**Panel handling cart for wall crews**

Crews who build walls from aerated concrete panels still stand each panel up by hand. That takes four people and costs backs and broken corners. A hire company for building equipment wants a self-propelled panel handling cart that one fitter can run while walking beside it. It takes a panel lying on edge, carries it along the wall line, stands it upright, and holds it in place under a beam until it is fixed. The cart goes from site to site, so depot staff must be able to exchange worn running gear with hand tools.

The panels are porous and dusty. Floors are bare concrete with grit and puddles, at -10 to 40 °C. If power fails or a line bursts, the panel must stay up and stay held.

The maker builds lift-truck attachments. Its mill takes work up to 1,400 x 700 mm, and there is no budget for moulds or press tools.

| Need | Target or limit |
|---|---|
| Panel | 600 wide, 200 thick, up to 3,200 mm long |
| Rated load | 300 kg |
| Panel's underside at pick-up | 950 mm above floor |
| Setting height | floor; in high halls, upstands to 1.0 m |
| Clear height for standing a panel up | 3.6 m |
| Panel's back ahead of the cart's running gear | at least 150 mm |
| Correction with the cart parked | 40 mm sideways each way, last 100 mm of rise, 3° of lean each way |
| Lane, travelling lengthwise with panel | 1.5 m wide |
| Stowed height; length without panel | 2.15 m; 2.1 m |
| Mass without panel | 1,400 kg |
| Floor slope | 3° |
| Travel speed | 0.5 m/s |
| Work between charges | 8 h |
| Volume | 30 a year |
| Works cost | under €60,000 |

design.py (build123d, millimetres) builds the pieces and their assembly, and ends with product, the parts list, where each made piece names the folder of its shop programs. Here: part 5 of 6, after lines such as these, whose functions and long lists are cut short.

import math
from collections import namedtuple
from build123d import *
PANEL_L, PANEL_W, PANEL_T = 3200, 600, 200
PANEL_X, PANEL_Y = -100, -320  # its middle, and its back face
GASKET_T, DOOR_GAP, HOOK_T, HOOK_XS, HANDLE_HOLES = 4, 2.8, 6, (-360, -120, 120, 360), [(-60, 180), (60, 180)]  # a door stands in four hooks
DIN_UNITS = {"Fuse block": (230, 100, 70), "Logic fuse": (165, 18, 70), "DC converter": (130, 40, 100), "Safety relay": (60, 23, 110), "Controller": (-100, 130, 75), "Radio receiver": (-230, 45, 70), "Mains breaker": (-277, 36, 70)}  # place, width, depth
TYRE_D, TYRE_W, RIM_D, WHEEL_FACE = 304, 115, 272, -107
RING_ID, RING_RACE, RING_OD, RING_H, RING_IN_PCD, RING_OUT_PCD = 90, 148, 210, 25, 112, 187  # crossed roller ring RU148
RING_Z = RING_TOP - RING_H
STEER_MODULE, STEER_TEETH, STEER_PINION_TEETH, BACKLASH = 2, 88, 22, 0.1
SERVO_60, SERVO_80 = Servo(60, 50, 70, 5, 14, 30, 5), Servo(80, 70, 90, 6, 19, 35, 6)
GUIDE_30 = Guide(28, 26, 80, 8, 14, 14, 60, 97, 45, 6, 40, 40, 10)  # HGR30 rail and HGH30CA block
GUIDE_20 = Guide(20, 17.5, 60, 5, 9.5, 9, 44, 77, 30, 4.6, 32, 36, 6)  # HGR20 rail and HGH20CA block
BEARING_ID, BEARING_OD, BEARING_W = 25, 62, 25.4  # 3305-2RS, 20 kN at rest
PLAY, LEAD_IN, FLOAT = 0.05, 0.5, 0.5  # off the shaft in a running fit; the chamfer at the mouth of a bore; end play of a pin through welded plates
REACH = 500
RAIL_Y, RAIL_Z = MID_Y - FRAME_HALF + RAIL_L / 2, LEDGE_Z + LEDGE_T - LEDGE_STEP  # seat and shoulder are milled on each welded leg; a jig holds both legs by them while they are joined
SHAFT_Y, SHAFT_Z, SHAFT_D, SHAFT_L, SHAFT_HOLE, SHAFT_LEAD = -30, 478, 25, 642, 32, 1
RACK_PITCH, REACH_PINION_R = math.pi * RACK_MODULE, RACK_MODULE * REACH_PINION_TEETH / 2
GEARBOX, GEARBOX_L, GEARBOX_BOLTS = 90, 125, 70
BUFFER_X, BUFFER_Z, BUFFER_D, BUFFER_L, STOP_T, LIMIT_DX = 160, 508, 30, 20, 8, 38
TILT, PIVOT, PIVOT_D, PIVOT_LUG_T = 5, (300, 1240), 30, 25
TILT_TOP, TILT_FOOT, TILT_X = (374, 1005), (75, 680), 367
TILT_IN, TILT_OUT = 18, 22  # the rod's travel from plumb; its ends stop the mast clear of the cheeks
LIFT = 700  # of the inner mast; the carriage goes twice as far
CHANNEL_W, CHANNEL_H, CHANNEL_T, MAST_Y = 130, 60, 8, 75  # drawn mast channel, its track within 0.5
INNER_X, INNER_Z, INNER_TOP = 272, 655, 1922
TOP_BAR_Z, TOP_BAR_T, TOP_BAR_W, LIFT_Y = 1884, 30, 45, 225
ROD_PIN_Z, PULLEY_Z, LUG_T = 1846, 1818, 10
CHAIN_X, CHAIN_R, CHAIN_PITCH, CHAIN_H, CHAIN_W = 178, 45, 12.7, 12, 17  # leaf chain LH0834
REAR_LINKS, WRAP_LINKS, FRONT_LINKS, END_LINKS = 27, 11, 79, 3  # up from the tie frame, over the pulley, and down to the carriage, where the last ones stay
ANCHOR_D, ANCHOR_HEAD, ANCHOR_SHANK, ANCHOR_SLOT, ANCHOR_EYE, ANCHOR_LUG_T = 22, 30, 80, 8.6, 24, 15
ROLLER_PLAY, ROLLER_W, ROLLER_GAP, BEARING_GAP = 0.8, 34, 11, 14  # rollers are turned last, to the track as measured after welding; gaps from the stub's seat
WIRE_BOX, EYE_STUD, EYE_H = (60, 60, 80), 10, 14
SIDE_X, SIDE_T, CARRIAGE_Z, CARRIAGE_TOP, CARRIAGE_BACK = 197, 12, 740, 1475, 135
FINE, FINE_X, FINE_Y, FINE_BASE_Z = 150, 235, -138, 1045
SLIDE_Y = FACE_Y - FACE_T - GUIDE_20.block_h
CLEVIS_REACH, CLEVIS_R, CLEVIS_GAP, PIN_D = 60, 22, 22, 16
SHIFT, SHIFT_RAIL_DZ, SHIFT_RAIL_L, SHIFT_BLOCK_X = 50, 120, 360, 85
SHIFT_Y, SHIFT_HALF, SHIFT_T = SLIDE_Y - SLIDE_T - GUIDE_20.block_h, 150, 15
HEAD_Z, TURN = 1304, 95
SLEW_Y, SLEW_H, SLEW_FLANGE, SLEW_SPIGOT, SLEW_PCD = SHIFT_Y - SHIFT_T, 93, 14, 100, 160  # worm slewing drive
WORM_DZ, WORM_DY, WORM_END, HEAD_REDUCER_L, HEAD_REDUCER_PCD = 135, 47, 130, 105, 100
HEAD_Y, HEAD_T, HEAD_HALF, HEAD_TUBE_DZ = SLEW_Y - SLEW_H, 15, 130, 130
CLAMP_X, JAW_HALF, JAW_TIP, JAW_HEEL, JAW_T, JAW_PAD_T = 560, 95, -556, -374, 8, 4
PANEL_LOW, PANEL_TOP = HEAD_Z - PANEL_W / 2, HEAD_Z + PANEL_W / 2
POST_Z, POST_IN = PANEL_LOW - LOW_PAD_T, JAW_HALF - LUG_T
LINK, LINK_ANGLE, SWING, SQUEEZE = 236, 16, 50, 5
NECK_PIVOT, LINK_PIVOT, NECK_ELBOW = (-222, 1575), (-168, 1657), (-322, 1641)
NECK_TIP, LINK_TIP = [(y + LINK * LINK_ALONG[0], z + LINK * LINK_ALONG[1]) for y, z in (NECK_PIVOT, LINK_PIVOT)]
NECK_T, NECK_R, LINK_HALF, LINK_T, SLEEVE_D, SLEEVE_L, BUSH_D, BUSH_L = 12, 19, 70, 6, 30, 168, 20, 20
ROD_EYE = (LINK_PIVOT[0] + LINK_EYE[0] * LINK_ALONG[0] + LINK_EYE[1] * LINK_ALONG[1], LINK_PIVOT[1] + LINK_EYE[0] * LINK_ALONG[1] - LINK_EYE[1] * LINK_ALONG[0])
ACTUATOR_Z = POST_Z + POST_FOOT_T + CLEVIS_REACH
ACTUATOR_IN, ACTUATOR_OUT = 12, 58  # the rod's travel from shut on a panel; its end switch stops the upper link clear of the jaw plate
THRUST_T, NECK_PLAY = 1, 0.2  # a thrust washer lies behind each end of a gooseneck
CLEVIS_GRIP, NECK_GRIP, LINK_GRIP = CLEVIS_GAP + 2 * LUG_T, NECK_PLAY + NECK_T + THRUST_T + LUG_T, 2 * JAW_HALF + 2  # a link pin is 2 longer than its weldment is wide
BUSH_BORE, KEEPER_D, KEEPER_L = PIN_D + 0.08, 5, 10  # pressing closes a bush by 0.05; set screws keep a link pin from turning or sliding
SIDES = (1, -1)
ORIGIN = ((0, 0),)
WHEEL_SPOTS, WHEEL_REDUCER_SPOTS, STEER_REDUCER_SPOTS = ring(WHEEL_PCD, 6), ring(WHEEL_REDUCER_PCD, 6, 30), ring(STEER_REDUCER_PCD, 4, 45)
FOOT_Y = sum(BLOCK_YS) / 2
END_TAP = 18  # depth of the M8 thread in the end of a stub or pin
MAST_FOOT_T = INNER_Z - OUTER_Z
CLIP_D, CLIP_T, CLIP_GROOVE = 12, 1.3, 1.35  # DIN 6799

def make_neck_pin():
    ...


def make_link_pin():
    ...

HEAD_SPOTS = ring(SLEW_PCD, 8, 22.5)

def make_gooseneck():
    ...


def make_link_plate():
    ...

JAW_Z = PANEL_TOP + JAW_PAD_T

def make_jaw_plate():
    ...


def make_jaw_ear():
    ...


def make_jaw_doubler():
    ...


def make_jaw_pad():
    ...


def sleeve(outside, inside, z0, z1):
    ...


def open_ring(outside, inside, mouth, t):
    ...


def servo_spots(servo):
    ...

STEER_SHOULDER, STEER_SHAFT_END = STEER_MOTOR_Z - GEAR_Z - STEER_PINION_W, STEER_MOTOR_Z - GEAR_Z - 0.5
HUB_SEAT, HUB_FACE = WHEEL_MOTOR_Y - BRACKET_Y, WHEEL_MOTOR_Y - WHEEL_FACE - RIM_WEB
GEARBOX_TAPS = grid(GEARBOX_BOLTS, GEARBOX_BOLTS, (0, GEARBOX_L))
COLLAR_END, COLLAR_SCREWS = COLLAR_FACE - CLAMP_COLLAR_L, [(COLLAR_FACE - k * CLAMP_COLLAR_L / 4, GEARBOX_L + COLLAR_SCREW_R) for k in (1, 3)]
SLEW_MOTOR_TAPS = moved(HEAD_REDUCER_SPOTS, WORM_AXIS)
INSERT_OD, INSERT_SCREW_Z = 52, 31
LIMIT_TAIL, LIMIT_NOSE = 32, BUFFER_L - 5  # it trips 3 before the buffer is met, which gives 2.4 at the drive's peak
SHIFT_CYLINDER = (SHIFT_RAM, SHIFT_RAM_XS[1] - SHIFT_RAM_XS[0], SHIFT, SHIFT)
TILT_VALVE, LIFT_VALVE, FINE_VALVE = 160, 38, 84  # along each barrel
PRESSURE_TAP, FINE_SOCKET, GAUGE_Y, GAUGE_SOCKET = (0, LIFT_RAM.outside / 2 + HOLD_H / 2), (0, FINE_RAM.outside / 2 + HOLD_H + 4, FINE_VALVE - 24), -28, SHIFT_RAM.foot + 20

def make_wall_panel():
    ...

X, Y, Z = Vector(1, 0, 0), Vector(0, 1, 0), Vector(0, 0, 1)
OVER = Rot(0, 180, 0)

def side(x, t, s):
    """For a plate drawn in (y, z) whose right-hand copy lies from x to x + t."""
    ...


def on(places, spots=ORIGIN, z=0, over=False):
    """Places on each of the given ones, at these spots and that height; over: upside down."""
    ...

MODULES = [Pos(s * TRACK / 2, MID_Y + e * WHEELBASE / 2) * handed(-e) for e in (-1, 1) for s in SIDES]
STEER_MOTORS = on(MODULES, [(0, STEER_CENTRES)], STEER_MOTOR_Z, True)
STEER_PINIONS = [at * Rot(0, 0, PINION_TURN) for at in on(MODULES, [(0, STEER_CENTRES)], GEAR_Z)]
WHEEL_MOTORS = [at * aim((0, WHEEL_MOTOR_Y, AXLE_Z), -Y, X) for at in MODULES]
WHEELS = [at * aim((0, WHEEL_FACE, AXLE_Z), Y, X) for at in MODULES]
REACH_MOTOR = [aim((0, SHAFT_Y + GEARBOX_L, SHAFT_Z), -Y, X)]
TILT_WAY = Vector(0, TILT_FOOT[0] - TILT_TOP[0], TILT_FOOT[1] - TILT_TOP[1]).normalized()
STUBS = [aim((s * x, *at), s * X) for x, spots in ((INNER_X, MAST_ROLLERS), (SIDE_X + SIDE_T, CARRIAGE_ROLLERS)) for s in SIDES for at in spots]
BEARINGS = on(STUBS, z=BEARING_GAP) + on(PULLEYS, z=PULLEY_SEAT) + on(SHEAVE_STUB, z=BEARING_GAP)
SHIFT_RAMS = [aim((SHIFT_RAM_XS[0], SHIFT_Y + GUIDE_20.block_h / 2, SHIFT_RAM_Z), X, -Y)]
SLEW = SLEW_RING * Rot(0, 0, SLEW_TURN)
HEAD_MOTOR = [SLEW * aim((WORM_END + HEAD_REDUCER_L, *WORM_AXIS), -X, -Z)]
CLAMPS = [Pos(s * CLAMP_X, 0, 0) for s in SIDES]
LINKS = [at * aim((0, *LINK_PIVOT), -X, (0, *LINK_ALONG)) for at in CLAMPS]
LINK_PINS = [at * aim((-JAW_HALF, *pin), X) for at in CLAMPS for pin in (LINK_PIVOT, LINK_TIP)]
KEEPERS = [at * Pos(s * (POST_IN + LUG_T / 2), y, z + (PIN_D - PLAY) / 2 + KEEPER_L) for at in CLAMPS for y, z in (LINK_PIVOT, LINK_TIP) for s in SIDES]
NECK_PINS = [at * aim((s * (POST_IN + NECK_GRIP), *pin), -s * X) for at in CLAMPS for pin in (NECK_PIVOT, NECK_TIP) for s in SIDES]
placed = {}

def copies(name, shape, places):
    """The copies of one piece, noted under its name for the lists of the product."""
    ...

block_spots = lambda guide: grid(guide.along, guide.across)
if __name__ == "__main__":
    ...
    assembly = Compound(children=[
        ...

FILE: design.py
        *copies("Link plate", make_link_plate(), [at * Pos(0, SLEEVE_D / 2) * Rot(-90, 0, 0) for at in LINKS]),  # Link plate
        *copies("Link pin", make_link_pin(), LINK_PINS),  # Link pin
        *copies("Link clip", open_ring(23, CLIP_D, 10.4, CLIP_T), on(LINK_PINS, z=LINK_GRIP + FLOAT)),  # Link clip
        *copies("Keeper screw", sleeve(KEEPER_D, 0, -KEEPER_L, 0), KEEPERS),  # Keeper screw
        *copies("Gooseneck", make_gooseneck(), [at * side(JAW_HALF + THRUST_T, NECK_T, s) for at in CLAMPS for s in SIDES]),  # Gooseneck
        *copies("Neck pin", make_neck_pin(), NECK_PINS),  # Neck pin
        *copies("Neck washer", sleeve(30, PIN_D + 0.2, 0, THRUST_T), on(NECK_PINS, z=NECK_PLAY + NECK_T)),  # Neck washer
        *copies("Neck clip", open_ring(23, CLIP_D, 10.4, CLIP_T), on(NECK_PINS, z=NECK_GRIP + FLOAT)),  # Neck clip
        *copies("Jaw plate", make_jaw_plate(), on(CLAMPS, z=JAW_Z)),  # Jaw plate
        *copies("Jaw ear", make_jaw_ear(), [at * side(POST_IN, LUG_T, s) for at in CLAMPS for s in SIDES]),  # Jaw ear
        *copies("Jaw doubler", make_jaw_doubler(), [at * side(POST_IN - LUG_T, LUG_T, s) for at in CLAMPS for s in SIDES]),  # Jaw doubler
        *copies("Jaw pad", make_jaw_pad(), on(CLAMPS, z=PANEL_TOP)),  # Jaw pad
        *copies("Wall panel", make_wall_panel(), [Pos(PANEL_X, PANEL_Y - PANEL_T / 2, HEAD_Z)]),  # Wall panel
    ])

    # ------------------------------------------------------------ Pieces
    BLUE, SKY, BLACK, SILVER, GREY, RED = "#4273b8 paint", "#1690c0 paint", "#343536 paint", "#c3c5ca paint", "#98999b paint", "#b01820 paint"
    S355, S235, DC01, C45, ALLOY, ALUMINIUM = "structural steel S355", "mild steel S235", "steel DC01", "steel C45", "alloy steel 42CrMo4", "aluminium 6061-T6"
    MADE = [
        (S355, BLUE, "Cross tube, Leg wall, Leg floor, Leg rib, Leg stringer, Cabinet post, Bearing web, Gearbox web, Stop bracket, Stop stay, Rail ledge"),
        (S235, BLUE, "Belly plate, Ballast bar, Cover cleat, Guard cleat, Cabinet floor, Backplate boss, Door hook"),
        (DC01, BLUE, "Deck, Pinion guard, Right leg cover, Left leg cover, Cabinet front, Cabinet back, Cabinet hood, Cabinet wing, Battery wall, Pack wall, Service door"),
        (S355, SKY, "Cheek, Carriage foot, Top beam, Low beam, Tail plate, Tail rib, Valve plate"),
        (S355, BLACK, "Outer channel, Tie side, Tie back, Anchor lug, Pivot lug, Mast foot, Foot rib, Foot gusset, Right inner channel, Left inner channel, Inner tie, Carriage stop, Top bar, Top arm, Rod lug, Pulley lug, Sheave hanger, Tilt stub, Tilt doubler, Roller stub"),
        (S355, BLACK, "Carriage side, Carriage face, Carriage shelf, Anchor bar, Clevis lug, Slide plate, Slide bar, Shift plate, Shift pin, Link sleeve, Link rib, Link plate, Jaw plate, Jaw ear, Jaw doubler"),
        (S235, BLACK, "Slide hood, Cable bracket, Carriage bracket"),
        (S355, SILVER, "Head plate, Head tube, Head beam, Beam neck, Beam end, Post plate, Post arm, Post foot, Actuator lug, Lower jaw, Gooseneck"),
        (S355, GREY, "Module plate, Swivel disc, Wheel bracket, Wheel gusset"),
        (S235, "zinc steel", "Backplate, Pinion washer, Tilt washer, Pin washer, Roller washer, Barrel washer, Pulley spacer, Torque arm"),
        (S355, "zinc steel", "Pivot washer, Pivot shim"),
        (DC01, "zinc steel", "Pad shim"),
        (ALLOY, "zinc steel", "Pivot pin, Rod pin, Pulley pin, Chain pulley, Neck pin"),
        (ALLOY, "blackened steel", "Mast roller, Clevis pin, Link pin"),
        (C45, "blackened steel", "Steering gear, Steering pinion, Cross shaft, Reach pinion, Rack"),
        (ALUMINIUM, GREY, "Wheel rim, Hub cap"),
        (ALUMINIUM, "aluminium", "Motor bridge"),
        ("aluminium 5052-H32", "#b4b6bd paint", "Sign plate"),
        ("acetal (POM)", "white plastic", "Guide pad"),
        ("acetal (POM)", "black plastic", "Hose sheave"),
        ("rubber NR", "#c6c8cf plastic", "Lower pad, Jaw pad"),
        ("FR4", "green plastic", "Valve board"),
    ]
    SAME_SHAPE = {"Tilt washer": "Stub washer", "Pin washer": "Stub washer", "Roller washer": "Stub washer", "Actuator lug": "Clevis lug"}
    STANDARD = {  # screws are class 8.8; all are set with medium thread locker but those of doors, covers, pads and electrics
        "ISO4762 M3x6": "Board screw", "ISO4762 M4x6": "Device rail screw", "ISO4762 M4x8": "Unit screw", "ISO4762 M4x12": "Scanner screw", "ISO4762 M5x12": "Handle screw, Sensor screw",
        "ISO4762 M5x14": "Shift block screw", "ISO4762 M5x16": "Entry screw, Motor screw", "ISO4762 M5x18": "Fine block screw", "ISO4762 M5x20": "Fine rail screw, Shift rail screw",
        "ISO4762 M6x10": "Earth screw", "ISO4762 M6x16": "Cover screw, Backplate screw, Pinion screw", "ISO4762 M6x20": "Steering reducer screw, Head reducer screw, Head motor screw",
        "ISO4762 M6x35": "Rack screw", "ISO4762 M6x65": "Bridge screw", "ISO4762 M8x12": "Floor screw", "ISO4762 M8x16": "Tilt screw, Barrel screw, Pin screw, Roller screw", "ISO4762 M8x20": "Gearbox screw",
        "ISO4762 M8x25": "Module screw, Ring screw, Wheel reducer screw, Wheel screw", "ISO4762 M8x30": "Reach rail screw, Reach block screw, Carriage pad screw",
        "ISO4762 M8x35": "Valve screw", "ISO4762 M8x80": "Gear screw", "ISO4762 M10x25": "Cabinet screw, Slewing drive screw, Collar screw", "ISO4762 M10x35": "Arm screw",
        "ISO4762 M12x30": "Flange screw, Pivot screw, Stop screw, Lower jaw screw", "ISO4762 M12x35": "Head screw", "ISO10642 M8x30": "Mast pad screw", "ISO7380 M6x10": "Guard screw, Energy chain screw", "ISO7380 M6x12": "Door screw",
        "ISO7089 M5": "Fine block washer", "ISO7089 M8": "Reach block washer", "ISO7089 M12": "Flange washer",
        "ISO4026 M5x10": "Keeper screw", "ISO4026 M6x8": "Set screw", "ISO4032 M12": "Anchor nut", "ISO4035 M12x1": "Switch nut", "CLINCH M6": "Door nut", "STANDOFF M3x10": "Board standoff",
        "DIN6799 4": "Chain clip", "DIN6799 12": "Clevis clip, Link clip, Neck clip", "ISO2338 10x24": "Bridge dowel", "ORING 100x2": "Cap O-ring",
    }
    PITCH = {4: 0.7, 5: 0.8, 6: 1, 8: 1.25, 10: 1.5, 12: 1.75, 22: 1.5}

    def tapped(d, spots, start, end, male=False, along="z", fine=None):
        point = lambda p, at: [*p[: "xyz".index(along)], at, *p["xyz".index(along) :]]
        return [{"male": male, "d": d, "pitch": fine or PITCH[d], "from": point(p, start), "to": point(p, end)} for p in spots]

    def motor_taps(servo):
        return tapped(servo.screw, servo_spots(servo), 0, 14)

    def block_taps(guide):
        return tapped(guide.screw, block_spots(guide), guide.block_h, guide.block_h - guide.tap)

    def unit(bought, *parts):
        """A bought unit; each of its parts is a name, a finish, grams and its threads."""
        return {name: {"bought": bought, "finish": finish, "grams": grams, **({"threads": threads} if threads else {})} for name, finish, grams, *more in parts for threads in [sum(more, [])]}

    NECK_THREAD = tapped(22, ORIGIN, 0, -16, True)
    pieces = {name: {"folder": SAME_SHAPE.get(name, name).lower().replace(" ", "_"), "material": material, "finish": finish} for material, finish, names in MADE for name in names.split(", ")}
    pieces |= {name: {"bought": bought} for bought, names in STANDARD.items() for name in names.split(", ")}
    for bought in (
        unit("press-on solid tyre 304 x 115 on its steel band", ("Tyre", "black rubber", 1800), ("Tyre band", GREY, 3150)),
        unit("sealed crossed roller slewing bearing RU148, 90 x 210 x 25", ("Slewing ring outer", "steel", 2900), ("Slewing ring inner", "steel", 2000)),
        unit("servo motor 24 V 200 W, 0.64 Nm, 3000 rpm, absolute encoder", ("Steering motor", "#55575a paint", 750), ("Steering rotor", "steel", 250)),
        unit("servo motor 24 V 400 W, 1.27 Nm, 3000 rpm, brake and absolute encoder", ("Drive motor", "#7c7d80 paint", 1400), ("Drive rotor", "steel", 400)),
        unit("servo motor 24 V 750 W, 2.4 Nm, 3000 rpm, brake and absolute encoder", ("Head motor", BLACK, 2700), ("Head rotor", "steel", 800)),
        unit("planetary reducer size 90, 100:1, 100 Nm, output in tapered roller bearings for 5.5 kN radial", ("Steering reducer", "aluminium", 2600, motor_taps(SERVO_60)),
             ("Steering reducer input", "steel", 80), ("Steering reducer output", "steel", 900, tapped(6, ORIGIN, STEER_SHAFT_END, STEER_SHAFT_END - 16))),
        unit("wheel hub planetary reducer size 130, 80:1", ("Wheel reducer", GREY, 2900, motor_taps(SERVO_60), tapped(8, WHEEL_REDUCER_SPOTS, HUB_SEAT, HUB_SEAT + 16)),
             ("Wheel reducer input", "steel", 100), ("Wheel reducer output", "steel", 2000, tapped(8, WHEEL_SPOTS, HUB_FACE, HUB_FACE - 16))),
        unit("bevel planetary gearbox size 90, 100:1, hollow shaft with clamping collar", ("Reach gearbox", "aluminium", 3900, motor_taps(SERVO_60), tapped(8, GEARBOX_TAPS, GEARBOX / 2, GEARBOX / 2 - 16, along="x")),
             ("Reach gearbox input", "steel", 120), ("Reach gearbox output", "steel", 2100, tapped(10, COLLAR_SCREWS, -1, -23, along="y"))),
        unit("planetary reducer size 80, 40:1", ("Head reducer", BLACK, 1800, motor_taps(SERVO_80)), ("Head reducer input", "steel", 150), ("Head reducer output", "steel", 750)),
        unit("enclosed slewing drive, worm gearbox 61:1, 2 kNm", ("Slewing drive", BLACK, 13000, tapped(6, SLEW_MOTOR_TAPS, WORM_END, WORM_END - 13, along="x")),
             ("Slewing drive ring", BLACK, 15000, tapped(12, HEAD_SPOTS, SLEW_H, SLEW_H - 24)), ("Slewing drive worm", "steel", 2800)),
        unit("linear guide rail HGR30 x 1120", ("Reach rail", "#a9aaad paint", 5000)),
        unit("linear guide rail HGR20 x 720", ("Fine rail", "steel", 1600)),
        unit("linear guide rail HGR20 x 360", ("Shift rail", "steel", 800)),
        unit("linear guide ball block HGH30CA", ("Reach block", "steel", 880, block_taps(GUIDE_30))),
        unit("linear guide ball block HGH20CA", ("Head block", "steel", 300, block_taps(GUIDE_20))),
        unit("flange bearing UCFL205", ("Flange bearing", "#3d5a45 paint", 420), ("Flange bearing insert", "steel", 200, tapped(6, [(0, INSERT_SCREW_Z)], 17, SHAFT_D / 2, along="x"))),
        unit("double-row angular contact ball bearing 3305-2RS, 25 x 62 x 25.4", ("Bearing inner", "steel", 130), ("Bearing outer", "steel", 230)),
        unit("spherical plain bearing GE30ES-2RS, 30 x 47 x 22", ("Pivot bearing ball", "steel", 80), ("Pivot bearing ring", "steel", 70)),
        unit("rubber bush 10 x 30 x 20, bonded to its steel core", ("Arm bush", "black rubber", 9), ("Arm bush core", "zinc steel", 27)),
        unit("epoxy chocking resin, cast 4 thick", ("Block chock", "#b8641e plastic", 27)),
        unit("bronze thrust washer 16 x 30 x 1", ("Neck washer", "bronze", 4)),
        unit("parallel key DIN 6885 A 8 x 7 x 36", ("Shaft key", "steel", 15)),
        unit("polyurethane buffer 30 x 20, 90 Shore A, with M8 stud", ("Buffer", "black rubber", 30, tapped(8, ORIGIN, 0, -STOP_T, True))),
        unit("inductive proximity switch M12, 24 V, 8 mm range", ("Limit switch", "chrome", 30, tapped(12, ORIGIN, LIMIT_NOSE, -LIMIT_TAIL, True, fine=1))),
        unit(f"hydraulic cylinder 40/22 x {TILT_IN + TILT_OUT}, double acting, with spherical eyes and a counterbalance valve on each port", ("Tilt barrel", RED, 3100), ("Tilt rod", "chrome", 900)),
        unit("hydraulic cylinder 70/50 x 700, single acting, with burst valve, and a slack-chain valve that stops lowering under 12 bar",
             ("Lift barrel", RED, 19600, tapped(8, ORIGIN, 1 - MAST_FOOT_T, 1 - MAST_FOOT_T + END_TAP), tapped(12, [PRESSURE_TAP], LIFT_VALVE + 30, LIFT_VALVE + 16, fine=1.5)), ("Lift rod", "#b9babd paint", 12000)),
        unit("hydraulic cylinder 40/28 x 300, single acting, with a piloted holding valve on its port and a position transducer 24 V in its rod", ("Fine barrel", RED, 3400), ("Fine rod", "#505153 paint", 1700)),
        unit("hydraulic cylinder 32/18 x 100, double acting, with a linear position transducer 24 V", ("Shift barrel", RED, 1050), ("Shift rod", "chrome", 480)),
        unit(f"self-locking linear actuator 24 V 16 kN, stroke {ACTUATOR_IN + ACTUATOR_OUT}, with built-in end switches, spring pack and force switch", ("Actuator case", "#8e9096 paint", 5600), ("Actuator rod", "#9a9ca4 paint", 1300)),
        unit("hydraulic power pack 24 V 1.2 kW, speed set over CAN for 0.3 to 10 L/min, relief at 120 bar, 8 L tank with oil thermistor", ("Power pack", "#2c2d2f paint", 21000)),
        unit("hydraulic valve block, two 4/3 proportional solenoid valves 24 V with load-holding checks and pressure limits", ("Valve block", "aluminium", 3600)),
        unit(f"leaf chain LH0834, 12.7 pitch, {REAR_LINKS + WRAP_LINKS + FRONT_LINKS} links", ("Lift chain", "#d6d6d8 paint", 280), ("Lift chain wrap", "#d6d6d8 paint", 320), ("Lift chain end", "#d6d6d8 paint", 32)),
        unit("energy chain 96 x 24 inside, R100, 18 links with end brackets", ("Energy chain", "black plastic", 620), ("Energy chain end", "black plastic", 50)),
        unit("anchor bolt M12 for leaf chain LH0834", ("Chain anchor", "zinc steel", 140, tapped(12, ORIGIN, 0, -ANCHOR_SHANK, True))),
        unit("hardened connecting pin for leaf chain LH0834, with head and clip groove", ("Chain pin", "blackened steel", 4)),
        unit("oil-filled bronze bush 16 E7 x 20 x 20", ("Link bush", "bronze", 20)),
        unit("rubber edge grommet 40 x 88", ("Hose grommet", "black rubber", 7)),
        unit("split cable entry frame 364 x 98 with rubber inserts, IP54", ("Cable entry", "black plastic", 380)),
        unit("rubber edge grommet 26 x 48", ("Cheek grommet", "black rubber", 5)),
        unit("rubber membrane grommet for a 20 hole", ("Wall grommet", "black rubber", 2)),
        unit("split rubber cable bush 14 for a 34 hole", ("Lead bush", "black rubber", 13)),
        unit("self-adhesive EPDM foam gasket strip 24 x 4", ("Door gasket", "black rubber", 40)),
        unit("bow handle 120, tapped M5", ("Door handle", "chrome", 105, tapped(5, HANDLE_HOLES, 0, 12))),
        unit("rubber edge grommet 68 x 94", ("Leg grommet", "black rubber", 10)),
        unit("rubber grommet for a 12 hole", ("Beam grommet", "black rubber", 1)),
        unit("rubber blanking plug for a 32 hole", ("Shaft plug", "black rubber", 13)),
        unit("circlip DIN 472 62 x 2", ("Circlip", "blackened steel", 11)),
        unit("lithium iron phosphate battery 24 V 200 Ah with protection board and thermistors", ("Battery", "#303236 paint", 40000)),
        unit("two-axis CAN servo drive 24 V, 2 x 40 A, 80 A peak, with brake outputs and safe torque off", ("Servo drive", "#26272a paint", 900)),
        unit("sealed battery charger 230 V to 24 V 25 A", ("Charger", "aluminium", 2200)),
        unit("contactor 24 V 250 A with mirror contact and terminal covers", ("Contactor", "black plastic", 650)),
        unit("precharge unit 24 V, 10 ohm 50 W with its relay and 5 A fuse", ("Precharge unit", "aluminium", 70)),
        unit("fuse 125 A in its covered holder", ("Main fuse", "black plastic", 150)),
        unit("fuse 30 A in its holder", ("Charge fuse", "black plastic", 40)),
        unit("fuse 15 A in its modular holder", ("Logic fuse", "grey plastic", 60)),
        unit("circuit breaker 230 V 6 A with 30 mA residual current trip", ("Mains breaker", "grey plastic", 190)),
        unit("ring terminal M6 with toothed washer", ("Earth lug", "copper", 3)),
        unit("bus bar 250 A on its insulator", ("Minus bar", "copper", 180)),
        unit("DIN rail 35 x 7.5 x 640", ("Device rail", "zinc steel", 210)),
        unit("DIN rail fuse block 24 V, 8 ways to 40 A, with minus terminals", ("Fuse block", "grey plastic", 300)),
        unit("DIN rail DC converter 24 V to 24 V 240 W", ("DC converter", "aluminium", 550)),
        unit("DIN rail safety relay 24 V, two channels, PL e, with delayed outputs", ("Safety relay", "yellow plastic", 200)),
        unit("DIN rail programmable controller 24 V with CAN and RS-485", ("Controller", "#4a4f57 plastic", 450)),
        unit("DIN rail radio receiver 24 V, 2.4 GHz, with safe stop", ("Radio receiver", "#d8701a plastic", 180)),
        unit("beacon with sounder 24 V 3 W, 22 mm", ("Beacon", "#f09a14 plastic", 90, NECK_THREAD)),
        unit("emergency stop button 22 mm, two break contacts, 24 V", ("Stop button", "red plastic", 70, NECK_THREAD)),
        unit("reset button 22 mm, one make contact, 24 V", ("Reset button", "blue plastic", 40, NECK_THREAD)),
        unit("battery main switch 24 V 250 A, 22 mm", ("Main switch", "red plastic", 250, NECK_THREAD)),
        unit("charging inlet 230 V 10 A with cap, 22 mm", ("Charge inlet", "black plastic", 50, NECK_THREAD)),
        unit("puck antenna 2.4 GHz, 22 mm", ("Antenna", "black plastic", 60, NECK_THREAD)),
        unit("panel nut M22 x 1.5", ("Fitting nut", "black plastic", 4, tapped(22, ORIGIN, 0, 6))),
        unit("absolute draw-wire encoder 2.5 m, 24 V, CAN", ("Height encoder", "aluminium", 550)),
        unit("eye bolt M5 x 10", ("Wire eye", "zinc steel", 5, tapped(5, ORIGIN, 0, -EYE_STUD, True))),
        unit("pressure sensor 100 bar, 24 V, CAN, M12 x 1.5", ("Pressure sensor", "steel", 90, tapped(12, ORIGIN, 0, -12, True, fine=1.5))),
        unit("inclinometer 24 V, CAN", ("Inclinometer", "black plastic", 110)),
        unit("CAN module 24 V with two 20 A motor bridges, two switch inputs, three transducer inputs and a CAN outlet with 24 V, IP67", ("Head IO box", "black plastic", 600)),
        unit("3D laser scanner 24 V 6 W, 360 degrees round and 90 upward, with its own evaluation and CAN", ("Scanner", "#c9cad0 paint", 380)),
        unit("ALC wall panel 3200 x 600 x 200", ("Wall panel", "#c2c2c0 paint", 250000)),
    ):
        pieces |= bought
    pieces["Wall panel"] |= {"prop": True, "material": "concrete"}
    for name in ("Tyre", "Leg grommet", "Beam grommet", "Shaft plug", "Lead bush", "Arm bush"):
        pieces[name]["material"] = "rubber NR"
    for name in ("Hose grommet", "Cheek grommet", "Wall grommet"):
        pieces[name]["material"] = "rubber NBR"
    pieces["Buffer"]["material"], pieces["Tyre band"]["material"] = "TPU", S235
    pieces["Circlip"] |= {"flexible": True, "material": "spring steel"}
    pieces["Link bush"]["material"] = pieces["Neck washer"]["material"] = "phosphor bronze"
    pieces["Door gasket"]["material"] = "foam"

    # ------------------------------------------------------------ Bodies
    def some(names, first=1, last=None):
        """Copies first to last of each piece named; all of them if no numbers are given."""
        return [f"{name}-{k}" for name in names.split(", ") for k in range(first, (last or len(placed[name])) + 1)]

    def one(names, k):
        return some(names, k, k)

    def share(names, k, of):
        """The copies that belong to the k-th of so many like assemblies."""
        return [copy for name in names.split(", ") for n in [len(placed[name]) // of] for copy in some(name, (k - 1) * n + 1, k * n)]

    def shape(copy):
        name, _, k = copy.rpartition("-")
        return placed[name][int(k) - 1]

    def axis_of(copy):
        return shape(copy).location.z_axis.direction

    CORNERS = dict(enumerate(("front right", "front left", "rear right", "rear left"), 1))
    HANDS = {1: "right", 2: "left"}
    ROLLER_PARTS = "Roller stub, Roller washer, Roller screw, Bearing inner"
    bodies = {
        "chassis": some("Belly plate"),
        "reach shaft": some("Cross shaft, Shaft key, Reach pinion, Set screw, Collar screw, Flange bearing insert, Reach gearbox output"),
        "reach rotor": one("Drive rotor", 5) + some("Reach gearbox input"),
        "reach carriage": some("Cheek, Cheek grommet, Carriage foot, Top beam, Low beam, Tail plate, Tail rib, Valve plate, Rack, Rack screw, Reach block, Block chock, Reach block washer, Reach block screw, Energy chain end")
        + some("Pivot pin, Pivot shim, Pivot bearing ball, Pivot washer, Pivot screw") + some("Tilt stub, Tilt washer, Tilt screw", 1, 2) + share("Valve block, Valve screw", 1, 2) + share("Energy chain screw", 2, 2),
        "outer mast": some("Outer channel, Tilt doubler, Tie side, Tie back, Anchor lug, Cable bracket, Pivot lug, Pivot bearing ring, Mast foot, Foot rib, Foot gusset, Height encoder, Inclinometer")
        + some("Lift barrel, Pressure sensor, Barrel washer, Barrel screw, Lift chain") + some("Tilt stub, Tilt washer, Tilt screw", 3, 4) + some("Guide pad, Pad shim", 1, 2) + some("Sensor screw", 1, 4)
        + share("Mast pad screw, Chain anchor, Anchor nut, Chain pin, Chain clip", 1, 2),
        "inner mast": some("Right inner channel, Left inner channel, Inner tie, Carriage stop, Stop screw, Top bar, Wire eye, Top arm, Rod lug, Pulley lug, Sheave hanger, Rod pin, Pulley pin, Pin washer, Pin screw, Pulley spacer, Lift rod, Lift chain wrap")
        + some(ROLLER_PARTS, 1, 4) + one(ROLLER_PARTS, 9) + some("Bearing inner", 10, 11) + some("Guide pad, Pad shim", 3, 4) + share("Mast pad screw", 2, 2),
        "hose sheave": some("Hose sheave") + one("Bearing outer, Circlip", 11),
        "lift carriage": some("Carriage side, Carriage face, Carriage shelf, Anchor bar, Carriage bracket, Lift chain end, Head IO box, Carriage pad screw, Fine barrel, Fine block washer, Fine block screw")
        + some(ROLLER_PARTS + ", Guide pad, Pad shim", 5, 8) + some("Sensor screw", 5, 6) + some("Clevis lug, Head block", 1, 4) + some("Clevis pin, Clevis clip", 1, 2)
        + share("Valve block, Valve screw, Chain anchor, Anchor nut, Chain pin, Chain clip", 2, 2),
        "head slide": some("Slide plate, Slide bar, Slide hood, Fine rod, Fine rail, Fine rail screw, Shift rail, Shift rail screw") + some("Clevis lug", 5, 8) + some("Clevis pin, Clevis clip", 3, 5),
        "shift barrel": some("Shift barrel"),
        "shift rod": some("Shift rod"),
        "shift plate": some("Shift plate, Shift pin, Shift block screw, Slewing drive, Slewing drive screw, Head reducer, Head reducer screw, Head motor, Head motor screw") + some("Head block", 5, 8),
        "head worm": some("Slewing drive worm, Head reducer output"),
        "head rotor": some("Head rotor, Head reducer input"),
        "head": some("Slewing drive ring, Head plate, Head screw, Head tube, Head beam, Beam neck, Beam end, Beam grommet, Post plate, Post arm, Post foot, Actuator lug, Scanner, Scanner screw, Lower jaw, Lower pad, Lower jaw screw")
        + some("Wall panel")
        + some("Clevis pin, Clevis clip", 6, 7) + [copy for k in (1, 3) for copy in share("Link pin, Link clip, Keeper screw, Neck pin, Neck washer, Neck clip", k, 4)],
    }
    for k, corner in CORNERS.items():
        bodies[f"{corner} fork"] = share("Slewing ring inner, Swivel disc, Lead bush, Wheel bracket, Wheel gusset, Steering gear, Gear screw, Wheel reducer, Wheel reducer screw", k, 4) + one("Drive motor", k) + share("Motor screw", 4 + k, 9)
        bodies[f"{corner} wheel"] = share("Wheel reducer output, Wheel rim, Tyre, Tyre band, Wheel screw, Hub cap, Cap O-ring", k, 4)
        bodies[f"{corner} wheel rotor"] = one("Drive rotor, Wheel reducer input", k)
        bodies[f"{corner} pinion"] = one("Steering reducer output, Steering pinion, Pinion washer, Pinion screw", k)
        bodies[f"{corner} steering rotor"] = one("Steering rotor, Steering reducer input", k)
    for k in range(1, 9):
        bodies[f"roller {k}"] = one("Mast roller, Bearing outer, Circlip", k)
    for k, hand in HANDS.items():
        bodies[f"{hand} pulley"] = one("Chain pulley", k) + one("Bearing outer, Circlip", 8 + k)
        bodies[f"{hand} tilt barrel"], bodies[f"{hand} tilt rod"] = one("Tilt barrel", k), one("Tilt rod", k)
        bodies[f"{hand} upper link"] = share("Link sleeve, Link bush, Link rib, Link plate", k, 2) + one("Clevis pin, Clevis clip", 7 + k)
        bodies[f"{hand} jaw"] = share("Jaw plate, Jaw ear, Jaw doubler, Jaw pad", k, 2) + share("Link pin, Link clip, Keeper screw, Neck pin, Neck washer, Neck clip", 2 * k, 4)
        bodies[f"{hand} actuator"], bodies[f"{hand} actuator rod"] = one("Actuator case", k), one("Actuator rod", k)
        for n in (1, 2):
            bodies[f"{hand} gooseneck {n}"] = one("Gooseneck", 2 * k - 2 + n)
    body_of = {copy: body for body, members in bodies.items() for copy in members}

    # ------------------------------------------------------------ Joins
    boxes = {}

    def joined(kind, piece, others):
        """Joins each copy of a piece to the copies of the others that it touches on its own body."""
        for copy in some(piece) + some(others):
            if copy not in boxes:
                boxes[copy] = shape(copy).bounding_box()
        near = lambda a, b: all(p <= q + 0.25 for one_box, other in ((a, b), (b, a)) for p, q in zip(one_box.min, other.max))
        return [[a, b, kind] for a in some(piece) for b in some(others) if body_of.get(a, "chassis") == body_of.get(b, "chassis") and near(boxes[a], boxes[b])]

    WELDS = {  # MIG fillets; TIG on the 2 mm covers
        "Belly plate": "Cross tube, Leg wall, Bearing web, Gearbox web, Stop bracket, Stop stay", "Leg wall": "Cross tube, Leg floor, Leg rib, Rail ledge", "Leg floor": "Leg rib, Leg stringer, Cabinet post",
        "Ballast bar": "Cross tube", "Leg rib": "Leg stringer", "Cross tube": "Deck, Bearing web, Gearbox web, Stop stay, Stop bracket", "Stop stay": "Stop bracket", "Bearing web": "Guard cleat",
        "Cover cleat": "Right leg cover, Left leg cover", "Cabinet floor": "Cabinet front, Cabinet back, Cabinet hood", "Cabinet hood": "Cabinet front, Cabinet back", "Cabinet front": "Cabinet wing, Backplate boss",
        "Battery wall": "Cabinet floor, Cabinet front, Cabinet hood", "Pack wall": "Cabinet floor, Cabinet front, Cabinet hood, Cabinet back", "Cabinet back": "Door hook",
        "Wheel bracket": "Swivel disc", "Wheel gusset": "Swivel disc, Wheel bracket",
        "Cheek": "Carriage foot, Top beam, Low beam, Tail plate, Tail rib, Valve plate, Tilt stub", "Valve plate": "Low beam", "Tail rib": "Tail plate, Low beam",
        "Outer channel": "Tie side, Pivot lug, Mast foot, Foot gusset, Tilt stub", "Tilt doubler": "Outer channel, Tilt stub", "Tie back": "Tie side, Anchor lug, Cable bracket", "Tie side": "Pivot lug", "Mast foot": "Foot rib, Foot gusset",
        "Right inner channel": "Inner tie, Carriage stop, Top arm, Roller stub", "Left inner channel": "Inner tie, Carriage stop, Top arm, Roller stub", "Top bar": "Top arm, Rod lug, Pulley lug, Sheave hanger", "Sheave hanger": "Roller stub",
        "Carriage side": "Carriage face, Carriage shelf, Anchor bar, Roller stub", "Carriage face": "Carriage shelf, Clevis lug", "Slide bar": "Slide plate, Slide hood, Clevis lug", "Slide plate": "Slide hood",
        "Anchor bar": "Carriage bracket", "Shift plate": "Shift pin",
        "Head plate": "Head tube, Head beam", "Beam neck": "Head beam, Beam end", "Post plate": "Head tube, Head beam, Beam end, Post foot", "Post arm": "Head beam, Beam end", "Post foot": "Actuator lug",
        "Link rib": "Link sleeve, Link plate", "Jaw ear": "Jaw plate, Jaw doubler",
    }
    joins = [join for piece, others in WELDS.items() for join in joined("weld", piece, others)]
    for kind, piece, others in (
        ("press", "Wheel rim", "Tyre band, Cap O-ring"), ("snap", "Cap O-ring", "Hub cap"), ("press", "Bearing outer", "Mast roller, Chain pulley, Hose sheave"), ("press", "Pivot bearing ring", "Pivot lug"), ("press", "Link bush", "Link sleeve"),
        ("press", "Door nut", "Cabinet back"), ("press", "Board standoff", "Backplate"), ("press", "Bridge dowel", "Module plate"), ("press", "Lead bush", "Swivel disc"), ("press", "Arm bush", "Torque arm"),
        ("clamp", "Cross shaft", "Reach gearbox output"), ("snap", "Circlip", "Mast roller, Chain pulley, Hose sheave"), ("snap", "Device rail", ", ".join(DIN_UNITS)),
        ("snap", "Shaft plug", "Leg wall"), ("snap", "Beam grommet", "Head beam"), ("snap", "Wall grommet", "Battery wall, Pack wall"),
        ("glue", "Tyre", "Tyre band"),  # vulcanised on by its maker
        ("glue", "Sign plate", "Cabinet wing"), ("glue", "Lower pad", "Lower jaw"), ("glue", "Jaw pad", "Jaw plate"), ("glue", "Cabinet floor", "Hose grommet"), ("glue", "Leg wall", "Leg grommet"),
        ("glue", "Cheek", "Cheek grommet"), ("glue", "Door gasket", "Service door"), ("glue", "Block chock", "Carriage foot"),
    ):
        joins += joined(kind, piece, others)

    # ------------------------------------------------------------ Joints, gearing and drives
    joints, couples, loops, drives = [], [], [], []

    def joint(name, kind, parent, at, axis, moves=None, **more):
        joints.append({"name": name, "type": kind, "on": parent, "moves": moves or name, "at": list(at), "axis": list(axis), **more})

    def spindle(name, parent, place, **more):
        joint(name, "hinge", parent, place.position, place.z_axis.direction, **more)

    def geared(follows, drive, ratio, between, **more):
        couples.append({"follows": follows, "drive": drive, "ratio": ratio, "between": between, **more})

    def driven(name, by, rated, peak, speed):  # for a cylinder's load-holding valves and a self-locking screw the word is brake too
        drives.append({"joint": name, "by": by, "rated": rated, "peak": peak, "speed": speed, "brake": not name.endswith("steering")})

    for k, corner in CORNERS.items():
        joint(f"{corner} steering", "hinge", "chassis", MODULES[k - 1].position + Z * (RING_Z + RING_H / 2), Z, f"{corner} fork", range=[-100, 100])
        spindle(f"{corner} pinion", "chassis", STEER_PINIONS[k - 1])
        spindle(f"{corner} steering rotor", "chassis", STEER_MOTORS[k - 1] * OVER)
        joint(f"{corner} wheel", "hinge", f"{corner} fork", (WHEELS[k - 1] * Pos(0, 0, TYRE_W / 2)).position, Y)
        joint(f"{corner} wheel rotor", "hinge", f"{corner} fork", WHEEL_MOTORS[k - 1].position, Y)
        geared(f"{corner} pinion", f"{corner} steering", -STEER_TEETH / STEER_PINION_TEETH, one("Steering pinion, Steering gear", k))
        geared(f"{corner} steering rotor", f"{corner} pinion", 100, one("Steering reducer input, Steering reducer output", k), unit=True)
        geared(f"{corner} wheel rotor", f"{corner} wheel", 80, one("Wheel reducer input, Wheel reducer output", k), unit=True)
        driven(f"{corner} steering", one("Steering motor, Steering rotor", k), 225, 380, 30)  # 0.64 Nm x 100 x 4; the peak is the reducer's
        driven(f"{corner} wheel", one("Drive motor, Drive rotor", k), 90, 180, 190)  # 1.27 Nm x 80; 0.5 m/s

    joint("reach", "slide", "chassis", (0, FOOT_Y, RAIL_Z), -Y, "reach carriage", range=[0, REACH])
    joint("reach shaft", "hinge", "chassis", (0, SHAFT_Y, SHAFT_Z), X)
    spindle("reach rotor", "chassis", REACH_MOTOR[0])
    geared("reach shaft", "reach", math.degrees(1 / REACH_PINION_R), ["Reach pinion-1", "Rack-1"])
    geared("reach rotor", "reach shaft", 100, some("Reach gearbox input, Reach gearbox output"), unit=True)
    driven("reach", one("Drive motor, Drive rotor", 5), 4500, 9000, 50)  # 1.27 Nm x 100 at a radius of 25

    joint("tilt", "hinge", "reach carriage", (0, *PIVOT), X, "outer mast", range=[-TILT, TILT])
    joint("lift", "slide", "outer mast", (0, LIFT_Y, INNER_Z), Z, "inner mast", range=[0, LIFT])
    joint("carriage lift", "slide", "inner mast", (0, MAST_Y, CARRIAGE_Z), Z, "lift carriage", range=[0, LIFT])
    joint("fine lift", "slide", "lift carriage", (0, SLIDE_Y, HEAD_Z), Z, "head slide", range=[-FINE, FINE])
    joint("side shift", "slide", "head slide", (0, SHIFT_Y, HEAD_Z), X, "shift plate", range=[-SHIFT, SHIFT])
    joint("shift barrel", "hinge", "head slide", SHIFT_RAMS[0].position, Y)
    joint("shift rod", "slide", "shift barrel", SHIFT_RAMS[0].position, X)
    loops.append({"between": ["shift rod", "shift plate"], "at": list(SHIFT_RAMS[0].position + X * SHIFT_CYLINDER[1]), "axis": list(Y)})
    joint("head rotation", "hinge", "shift plate", (0, HEAD_Y, HEAD_Z), Y, "head", range=[-TURN, TURN])  # the controller turns a panel only when lift and reach have cleared it
    spindle("head worm", "shift plate", HEAD_MOTOR[0])
    spindle("head rotor", "shift plate", HEAD_MOTOR[0])
    couples.append({"follows": "carriage lift", "drive": "lift", "ratio": 1, "cable": True})  # the cable is the two leaf chains
    spindle("hose sheave", "inner mast", BEARINGS[-1] * Pos(0, 0, BEARING_W / 2))  # an idler, which the hoses turn
    geared("head worm", "head rotation", 61, some("Slewing drive worm, Slewing drive ring"), unit=True)
    geared("head rotor", "head worm", 40, some("Head reducer input, Head reducer output"), unit=True)
    driven("tilt", one("Tilt barrel, Tilt rod", 1), 6300, 6300, 1)  # at 120 bar, against the load; both cylinders push and one is named
    driven("lift", some("Lift barrel, Lift rod"), 15400, 15400, 43)  # at 40 bar
    driven("fine lift", one("Fine barrel, Fine rod", 1), 6500, 6500, 30)  # at 26 bar; both cylinders push and one is named
    driven("side shift", some("Shift barrel, Shift rod"), 3300, 3300, 15)  # at 60 bar on the rod's side, and 41 on the piston's
    driven("head rotation", some("Head motor, Head rotor"), 1800, 3600, 6)  # 2.4 Nm x 40 x 61 at a third's efficiency
    for k, stub in enumerate(STUBS, 1):
        parent, slide, tracks = ("inner mast", "lift", "Outer channel") if k <= 4 else ("lift carriage", "carriage lift", "Right inner channel, Left inner channel")
        spindle(f"roller {k}", parent, stub * Pos(0, 0, BEARING_GAP + BEARING_W / 2))
        couples.append({"follows": f"roller {k}", "drive": slide, "between": one("Mast roller", k) + [some(tracks)[(k - 1) // 2 % 2]], "friction": True})
    for (k, hand), s in zip(HANDS.items(), SIDES):
        joint(f"{hand} pulley", "hinge", "inner mast", (s * CHAIN_X, LIFT_Y, PULLEY_Z), X)
        couples.append({"follows": f"{hand} pulley", "drive": "lift", "between": one("Chain pulley, Lift chain", k), "friction": True})  # the load pulls the chain into its groove
        joint(f"{hand} tilt barrel", "hinge", "reach carriage", (s * TILT_X, *TILT_TOP), X)
        joint(f"{hand} tilt rod", "slide", f"{hand} tilt barrel", (s * TILT_X, *TILT_TOP), TILT_WAY)
        loops.append({"between": [f"{hand} tilt rod", "outer mast"], "at": [s * TILT_X, *TILT_FOOT], "axis": list(X)})
        x = s * CLAMP_X
        joint(f"{hand} clamp", "hinge", "head", (x, *LINK_PIVOT), -X, f"{hand} upper link", range=[-SQUEEZE, SWING])  # jaws from 580 to 750
        joint(f"{hand} jaw", "hinge", f"{hand} upper link", (x, *LINK_TIP), X)
        joint(f"{hand} actuator", "hinge", "head", (x, ROD_EYE[0], ACTUATOR_Z), X)
        joint(f"{hand} actuator rod", "slide", f"{hand} actuator", (x, ROD_EYE[0], ACTUATOR_Z), Z)
        loops.append({"between": [f"{hand} actuator rod", f"{hand} upper link"], "at": [x, *ROD_EYE], "axis": list(X)})
        for n, e in enumerate(SIDES, 1):
            neck_x = x + e * (JAW_HALF + THRUST_T + NECK_T / 2)
            joint(f"{hand} gooseneck {n}", "hinge", "head", (neck_x, *NECK_PIVOT), X)
            loops.append({"between": [f"{hand} gooseneck {n}", f"{hand} jaw"], "at": [neck_x, *NECK_TIP], "axis": list(X)})
        driven(f"{hand} clamp", one("Actuator case, Actuator rod", k), 1130, 1130, 5)  # 16 kN at 71 mm: 5 kN at the jaw
    stops = [
        {"joint": "reach", "at": 0, "between": ["Tail plate-1", "Buffer-3"]}, {"joint": "reach", "at": REACH, "between": ["Tail plate-1", "Buffer-1"]},
        {"joint": "tilt", "at": TILT, "between": one("Tilt rod, Tilt barrel", 1)},
        {"joint": "lift", "at": 0, "between": ["Inner tie-1", "Mast foot-1"]}, {"joint": "lift", "at": LIFT, "between": some("Lift rod, Lift barrel")},
        *({"joint": "fine lift", "at": s * FINE, "between": one("Fine rod, Fine barrel", 1)} for s in SIDES),
        *({"joint": "side shift", "at": s * SHIFT, "between": some("Shift rod, Shift barrel")} for s in SIDES),
        *({"joint": f"{hand} clamp", "at": SWING, "between": one("Actuator rod, Actuator case", k)} for k, hand in HANDS.items()),
    ]

    # ------------------------------------------------------------ Order of assembly
    def put(members, way=None, travel=400):
        members = some(members) if isinstance(members, str) else members
        return [{"put": members, "from": list(way), "travel": travel} if way else {"put": members}]

    def axial(members, travel=60, sense=1, axis=axis_of, via=()):
        """Each copy comes in along its own axis, as a screw does; via is its way from there to the outside."""
        ways = {}
        for copy in some(members) if isinstance(members, str) else members:
            ways.setdefault(tuple(round(v, 4) + 0.0 for v in axis(copy) * sense), []).append(copy)
        return [step for way, group_of in ways.items() for step in (routed(group_of, Vector(way) * travel, *via) if via else put(group_of, way, travel))]

    def clips(members):
        return axial(members, 22, -1, lambda copy: shape(copy).location.x_axis.direction)

    def group(name, *steps):
        return [{"group": name, "steps": sum(steps, [])}]

    def fitted(name, way, travel, *steps):
        """A group that is built aside and then put in."""
        return group(name, *steps) + put([f"@{name}"], way, travel)

    def routed(members, *path):
        return [{"put": members, "path": [list(move) for move in path]}]

    def in_place(members, how):
        return [{"put": members, "in_place": how}]

    def geared_motor(reducer, motor, screws):
        return put(motor, -axis_of(reducer), 60) + axial(screws, 25)

    def with_bearing(name, wheel, k, spacers=()):
        """Roller or pulley with its bearing and circlip."""
        way = axis_of(wheel[0])
        return group(name, put(wheel), put(one("Bearing outer, Bearing inner", k), way, 90), put(one("Circlip", k), way, 60), *[put([spacer], way * s, 30) for spacer, s in zip(spacers, SIDES)])

    def roller_steps(first):
        return [step for k in range(first, first + 4) for step in with_bearing(f"roller {k}", one("Mast roller", k), k) + put([f"@roller {k}"], axis_of(f"Mast roller-{k}"), 50)] + axial(
            some("Roller washer", first, first + 3)) + axial(some("Roller screw", first, first + 3))

    def anchor_steps(*numbers):
        return [step for k in numbers for step in fitted(f"anchor {k}", Z, 150, put(one("Chain anchor", k)), put(one("Anchor nut", 2 * k - 1), -Z, 90))]

    def module_steps(k):
        mine = lambda names: share(names, k, 4)
        outward = axis_of(f"Wheel reducer-{k}")
        return fitted(
            f"module {k}", -Z, 300, put(mine("Module plate")), put(mine("Bridge dowel"), Z, 30), put(mine("Slewing ring outer, Slewing ring inner"), -Z, 60), axial(mine("Ring screw")),
            fitted(f"fork {k}", -Z, 60, put(mine("Swivel disc")), put(mine("Wheel bracket"), -Z), put(mine("Wheel gusset"), -Z), put(mine("Lead bush"), -Z, 30)),
            put(mine("Steering gear"), Z, 80), axial(mine("Gear screw"), 100),
            fitted(f"steering drive {k}", Z, 100, put(mine("Motor bridge")), put(mine("Steering reducer, Steering reducer input, Steering reducer output"), Z, 80), axial(mine("Steering reducer screw")),
                   put(mine("Steering pinion"), -Z, 60), put(mine("Pinion washer"), -Z, 30), axial(mine("Pinion screw")),
                   geared_motor(f"Steering reducer-{k}", mine("Steering motor, Steering rotor"), share("Motor screw", k, 9))),
            axial(mine("Bridge screw"), 80), put(mine("Wheel reducer, Wheel reducer input, Wheel reducer output"), outward, 150), axial(mine("Wheel reducer screw")),
            geared_motor(f"Wheel reducer-{k}", one("Drive motor, Drive rotor", k), share("Motor screw", 4 + k, 9)),
            fitted(f"wheel {k}", outward, 150, put(mine("Wheel rim")), put(mine("Tyre, Tyre band"), -outward, 150)), axial(mine("Wheel screw")),
            fitted(f"cap {k}", outward, 60, put(mine("Hub cap")), put(mine("Cap O-ring"), -outward, 20))) + [
            step for row, s in ((2 * k - 1, -1), (2 * k, 1)) for step in routed(share("Module screw", row, 8), -Z * 30, s * MODULES[k - 1].x_axis.direction * 120, -Z * 400)]

    def clamp_steps(k):
        mine = lambda names: share(names, k, 2)
        ribs, sleeves = mine("Link rib"), mine("Link sleeve")
        return (
            fitted(f"lower jaw {k}", -Z, 60, put(mine("Lower jaw")), put(mine("Lower pad"), Z, 30)) + axial(mine("Lower jaw screw"))
            + put(mine("Actuator case, Actuator rod"), Y, 200) + axial(one("Clevis pin", 5 + k), 52, -1) + clips(one("Clevis clip", 5 + k))
            + fitted(f"upper link {k}", Z, 150, put(ribs[:1]), put(sleeves, X, 200), put(ribs[1:], X, 150), put(mine("Link plate"), Z, 100), put(mine("Link bush")[::2], -X, 40), put(mine("Link bush")[1::2], X, 40))
            + axial(one("Link pin", 2 * k - 1), 210, -1) + axial(one("Clevis pin", 7 + k), 52, -1) + clips(one("Clevis clip", 7 + k))
            + fitted(f"jaw {k}", -Y, 250, put(mine("Jaw plate")), put(mine("Jaw ear"), Z, 200), put(mine("Jaw doubler"), Z, 200), put(mine("Jaw pad"), -Z, 30))
            + axial(one("Link pin", 2 * k), 210, -1) + clips(mine("Link clip")) + axial(mine("Keeper screw")) + axial(mine("Neck washer"), 20, -1)
            + put(mine("Gooseneck")[:1], X, 40) + put(mine("Gooseneck")[1:], -X, 40) + axial(mine("Neck pin"), 40, -1) + clips(mine("Neck clip")))

    order = [
        # Chassis and running gear
        *put("Belly plate"), *put("Cross tube", Z), *put("Ballast bar", X, 900), *put("Bearing web, Gearbox web, Stop bracket", Z), *put("Stop stay", Z), *put("Guard cleat", Z), *put("Leg wall", Z), *put("Leg floor", Z), *put("Leg rib, Cabinet post", Z), *put("Leg stringer", Z), *put("Deck", Z), *put("Rail ledge", Z), *axial("Leg grommet", 40, via=[Z * 200]),
        *[step for k in CORNERS for step in module_steps(k)],
        # Reach
        *put("Reach rail", Z, 200), *axial("Reach rail screw"), *put(share("Reach block", 1, 2)[1:] + share("Reach block", 2, 2)[1:], -Y, 1150), *put(some("Reach block")[::2], -Y, 700),
        *group("reach drive", put("Reach gearbox, Reach gearbox input, Reach gearbox output"), geared_motor("Reach gearbox-1", one("Drive motor, Drive rotor", 5), share("Motor screw", 9, 9)),
               put("Torque arm", X, 40), axial("Gearbox screw", 40), put("Arm bush, Arm bush core", X, 40)), *routed(["@reach drive"], Y * 70, Z * 250), *axial("Arm screw", 40, via=[Y * 52, Z * 250]),
        *[step for k in HANDS for step in put(one("Flange bearing, Flange bearing insert", k), Z, 250)], *axial("Flange washer", 10, via=[Z * 300]), *axial("Flange screw", 35, via=[Z * 300]),
        *put("Cross shaft", X, 1300), *put("Shaft key", Z, 250), *[step for (k, s) in zip(HANDS, SIDES) for step in routed(one("Reach pinion", k), s * X * 46, Y * 70, -s * X * 26, Z * 250)], *axial("Set screw", 12, via=[Z * 250]), *axial("Collar screw", 250),
        *put("Pinion guard", Z, 250), *axial("Guard screw", 250), *axial("Shaft plug", 30, via=[Z * 300]), *axial("Buffer", 40), *axial("Limit switch", 70), *axial("Switch nut", 30, via=[Z * 200]),
        *fitted("reach carriage", Z, 400, put("Low beam"), put("Valve plate", Z), put("Tail rib", Y), put("Tail plate", Y), put(one("Cheek", 1), X), put(one("Cheek", 2), -X), put("Carriage foot", -Z), put("Top beam", Z),
                axial(some("Tilt stub", 1, 2)), axial("Cheek grommet"), put("Rack", -Z, 100), axial("Rack screw"), put(one("Valve block", 1), -Y), axial(share("Valve screw", 1, 2))),
        *in_place(some("Block chock"), "poured"), *axial("Reach block washer"), *axial("Reach block screw"), *in_place(some("Energy chain, Energy chain end"), "threaded"), *axial("Energy chain screw", 250, via=[-Y * 500]),
        # Mast
        *fitted("outer mast", -Y, 900, put("Mast foot"), put("Outer channel", -Y), put("Foot rib, Foot gusset, Pivot lug", Y), axial(some("Tilt stub", 3, 4)), axial("Tilt doubler"),
                fitted("tie frame", Y, 300, put("Tie back"), put("Tie side", -Y), put("Anchor lug", -Z), put("Cable bracket", Y)), axial("Pivot bearing ring, Pivot bearing ball", 40, -1),
                put("Height encoder, Inclinometer", Z, 200), axial(some("Sensor screw", 1, 4), 30), put("Lift barrel, Lift rod", Z, 1300), axial("Barrel washer"), axial("Barrel screw"), axial("Pressure sensor")),
        *routed(some("Pivot shim"), -Z * 100, Y * 300), *axial("Pivot pin", 50, -1), *axial("Pivot washer"), *axial("Pivot screw"),
        *[step for (k, s) in zip(HANDS, SIDES) for step in routed(one("Tilt barrel, Tilt rod", k), s * X * 24, -Y * 80, Z * 1300)], *axial("Tilt washer", 15), *axial("Tilt screw", 20),
        *fitted("inner mast", Z, 1400, put("Top bar"), put("Top arm", -Y), put("Rod lug, Pulley lug, Sheave hanger", -Z), put("Right inner channel, Left inner channel", -Y), put("Inner tie, Carriage stop", Y),
                axial(some("Roller stub", 1, 4) + one("Roller stub", 9)), axial("Wire eye"), axial(some("Pad shim", 3, 4)), axial(some("Guide pad", 3, 4)), axial(share("Mast pad screw", 2, 2)), roller_steps(1),
                with_bearing("sheave", some("Hose sheave"), 11), put(["@sheave"], X, 50), axial(one("Roller washer", 9)), axial(one("Roller screw", 9))),
        *axial("Rod pin", 60, -1), *axial(one("Pin washer", 3)), *axial(one("Pin screw", 3)), *put(some("Guide pad", 1, 2), Z, 200), *put(some("Pad shim", 1, 2), Z, 200), *axial(share("Mast pad screw", 1, 2)),
        *fitted("lift carriage", Z, 1300, put("Carriage face"), put("Carriage side", Y), put("Anchor bar", Y), put("Carriage bracket", Y), put("Carriage shelf", Z), put(some("Clevis lug", 1, 4), -Y), axial(some("Roller stub", 5, 8)),
                axial(some("Pad shim", 5, 8)), axial(some("Guide pad", 5, 8)), axial("Carriage pad screw", via=[Z * 80, Y * 300]), roller_steps(5), put(some("Head block", 1, 4), -Y), axial("Fine block washer"), axial("Fine block screw"),
                routed(some("Head IO box"), Y * 50, Z * 200, Y * 300), axial(some("Sensor screw", 5, 6)), put(one("Valve block", 2), -Z, 200), axial(share("Valve screw", 2, 2)), anchor_steps(3, 4), put(some("Anchor nut")[5::2], -Z, 60)),
        *axial("Stop screw", 100, via=[Z * 600]), *anchor_steps(1, 2), *routed(some("Anchor nut")[1:4:2], -Z * 50, Y * 45, -Z * 20, Y * 400),
        *[step for k in HANDS for step in with_bearing(f"pulley {k}", one("Chain pulley", k), 8 + k, share("Pulley spacer", k, 2)) + put([f"@pulley {k}"], -Y)],
        *axial("Pulley pin", 70, -1), *axial(some("Pin washer", 1, 2)), *axial(some("Pin screw", 1, 2)),
        *[step for k in HANDS for step in in_place(one("Lift chain, Lift chain wrap, Lift chain end", k), "threaded")], *axial(some("Chain pin", 1, 2), 40, -1, via=[Y * 200]), *axial(some("Chain pin", 3, 4), 45, -1, via=[Y * 85, Z * 1300]), *clips("Chain clip"),
        # Head
        *fitted("head slide", Z, 900, put("Slide bar"), put("Slide plate", -Z), put("Slide hood", -Y), put(some("Clevis lug", 5, 8), -Z), put("Fine rail", Y), axial("Fine rail screw"), put("Shift rail", -Y), axial("Shift rail screw"),
                put(some("Head block", 5, 8)[::2], X), put(some("Head block", 5, 8)[1::2], -X), put("Shift barrel, Shift rod", -Y), axial(one("Clevis pin", 5), 60, -1), clips(one("Clevis clip", 5))),
        *[step for k in HANDS for step in put(one("Fine barrel, Fine rod", k), -Y)], *axial(some("Clevis pin", 1, 4), 60, -1), *clips(some("Clevis clip", 1, 4)),
        *fitted("shift plate", -Y, 300, put("Shift plate"), put("Shift pin", -Y, 60)), *axial("Shift block screw"),
        *fitted("slewing drive", -Y, 300, put("Slewing drive, Slewing drive ring, Slewing drive worm"), put("Head reducer, Head reducer input, Head reducer output", SLEW.x_axis.direction, 100),
                *[routed([copy], SLEW.x_axis.direction * 25, SLEW.y_axis.direction * way) for copy, way in zip(some("Head reducer screw"), (-100, -100, 100, 100))],
                geared_motor("Head reducer-1", some("Head motor, Head rotor"), "Head motor screw")), *axial("Slewing drive screw", 120),
        *fitted("head", -Y, 400, put("Head plate"), put("Head tube", -Y), put("Head beam", Z), put("Beam neck", Z), put("Beam end", Z), put("Post arm", Z),
                *[fitted(f"post {k}", Y, 200, put(share("Post foot", k, 2)), put(share("Actuator lug", k, 2), Z), put(share("Post plate", k, 2), Y)) for k in HANDS],
                axial("Beam grommet", 20, via=[-Y * 100]), put("Scanner", Z, 100), axial("Scanner screw"), clamp_steps(1), clamp_steps(2)), *axial("Head screw"),
        # Covers, cabinet and electrics
        *[step for k, hand in HANDS.items() for step in fitted(f"{hand} cover", -Y, 1100, put(f"{hand.capitalize()} leg cover"), put(share("Cover cleat", k, 2), -Z, 60))], *axial("Cover screw"),
        *fitted("cabinet", Y, 500, put("Cabinet front"), put("Backplate boss", Y), put("Cabinet floor", Y), put("Battery wall, Pack wall", Y), put("Cabinet hood", Z, 1000),
                fitted("cabinet back", Y, 400, put("Cabinet back"), put("Door hook", Y, 40), axial("Door nut", 20)), put("Cabinet wing", -Y), put("Sign plate", -Y)),
        *[step for k, s in zip(HANDS, SIDES) for step in axial(share("Cabinet screw", k, 2), via=[-s * X * 60, Y * 300])],
        *routed(some("Hose grommet"), Z * 60, -X * 100, Y * 300), *axial("Wall grommet", 150, via=[-Z * 100, Y * 300]), *routed(some("Cable entry"), Z * 20, Y * 300), *axial("Entry screw", via=[Y * 300]),
        *put("Battery, Power pack", Y), *axial("Floor screw", 300, via=[Y * 400]), *axial("Earth lug", 100, via=[X * 100, Y * 200]), *axial("Earth screw", 100, via=[X * 100, Y * 200]),
        *fitted("backplate", Y, 400, put("Backplate"), axial("Board standoff", 30, -1), put("Servo drive, Charger, Contactor, Precharge unit, Main fuse, Charge fuse, Minus bar, Device rail, Valve board", Y, 150),
                axial("Unit screw, Device rail screw", 150), axial("Board screw"), put(", ".join(DIN_UNITS), Y, 150)),
        *axial("Backplate screw"), *axial("Beacon, Stop button, Main switch, Charge inlet, Reset button, Antenna", 80), *routed(some("Fitting nut", 1, 5), -Y * 60, X * 150, Y * 200), *routed(some("Fitting nut", 6, 7), -X * 100, Y * 200),
        *[step for k in HANDS for step in group(f"door {k}", put(one("Service door", k)), put(one("Door gasket", k), -Y, 30), put(one("Door handle", k), Y, 50), axial(share("Handle screw", k, 2))) + routed([f"@door {k}"], Z * 18, Y * 100)],
        *axial("Door screw"),
        *put("Wall panel", -Y),
    ]

    # Rails
    #   Battery, 24 V 125 A: battery, 125 A fuse, main switch, two contactors in series, back through the minus bar; all this and the feeds of power pack and fuse block are 35 mm2.
    #   Mains, 230 V 3 A: inlet, breaker with residual current trip, charger; its 25 A reach the battery through a 30 A fuse. The inlet earths the cabinet by a screw of its own.
    #   Drive rail, 24 V 110 A, behind the contactors: power pack 60 A; fuse block with 40 A on 6 mm2 for each servo drive and the head module, and 10 A for the valve board. The controller shares the 110 out.
    #   Logic rail, 24 V 10 A, from the DC converter and its 15 A fuse ahead of the contactors: controller, safety relay, radio receiver with its antenna, beacon, sensors.
    # Oil: pressure and return go to the block on the reach carriage (tilt at 120 bar, lift limited to 40) and on to that on the lift carriage (fine lift limited to 26, side shift to 60 on the rod's side and 41 on the piston's).
    #   The pump turns only as fast as the open valves ask, so nothing goes over the relief. Neither lift pushes more than 1.7 kN beyond the rated load, and neither can pull.
    #   The fine lift's valve fills both cylinders from its A port. To lower them its B port, which has no check and is open to the tank at rest, opens their holding valves through two pilot hoses.
    # Motors: each cable carries the three phases (4 mm2 for 60 A peak, 6 mm2 to the head), the brake's pair and the encoder's pairs.
    #   Servo drive 1: front left steering and wheel. 2: rear left. 3: reach and head rotation. 4: front right. 5: rear right. Each switches its own brakes.
    #   The clamp actuators and their force switches: the two bridges and the two switch inputs of the head module. The pump: the controller's CAN.
    #   Valve coils: the valve board's current-regulated outputs 1 to 4 (lift, tilt) and 5 to 8 (fine lift, side shift), a cable to each block.
    # Sensors: limit switches on controller inputs; inclinometer, height encoder, lift pressure and head module on its CAN; the transducers of fine lift and side shift on the head module's inputs, the scanner on its CAN outlet.
    # Limits: with reach or lift more than 100 out, it drives at 0.1 m/s and 0.3 m/s2 at most and tilts no more than 3 degrees forward: a rear wheel lifts at 1 m/s2, and a dead stop has 8 J of the 130 that would tip it.
    #   Over 330 kg, weighed by the lift's pressure, it only lowers and draws in.
    # Stop: both buttons and the transmitter's stop open the safety relay. Valves close and the controller ramps the wheels down; after 1 s the relay takes the drives' torque off and drops both contactors,
    #   brakes set and clamps stay shut. It resets by its button, only if both mirror contacts are back, and precharges the drives before it closes the contactors.
    # The cabinet is sealed, and its 3 m2 of steel shed 150 W at 10 K, so there is no fan.
    cables = []
    RUBBER, MOTOR, PLUS, SIGNAL = "black rubber", "#2a2a2c plastic", "red plastic", "#4a4b4e plastic"
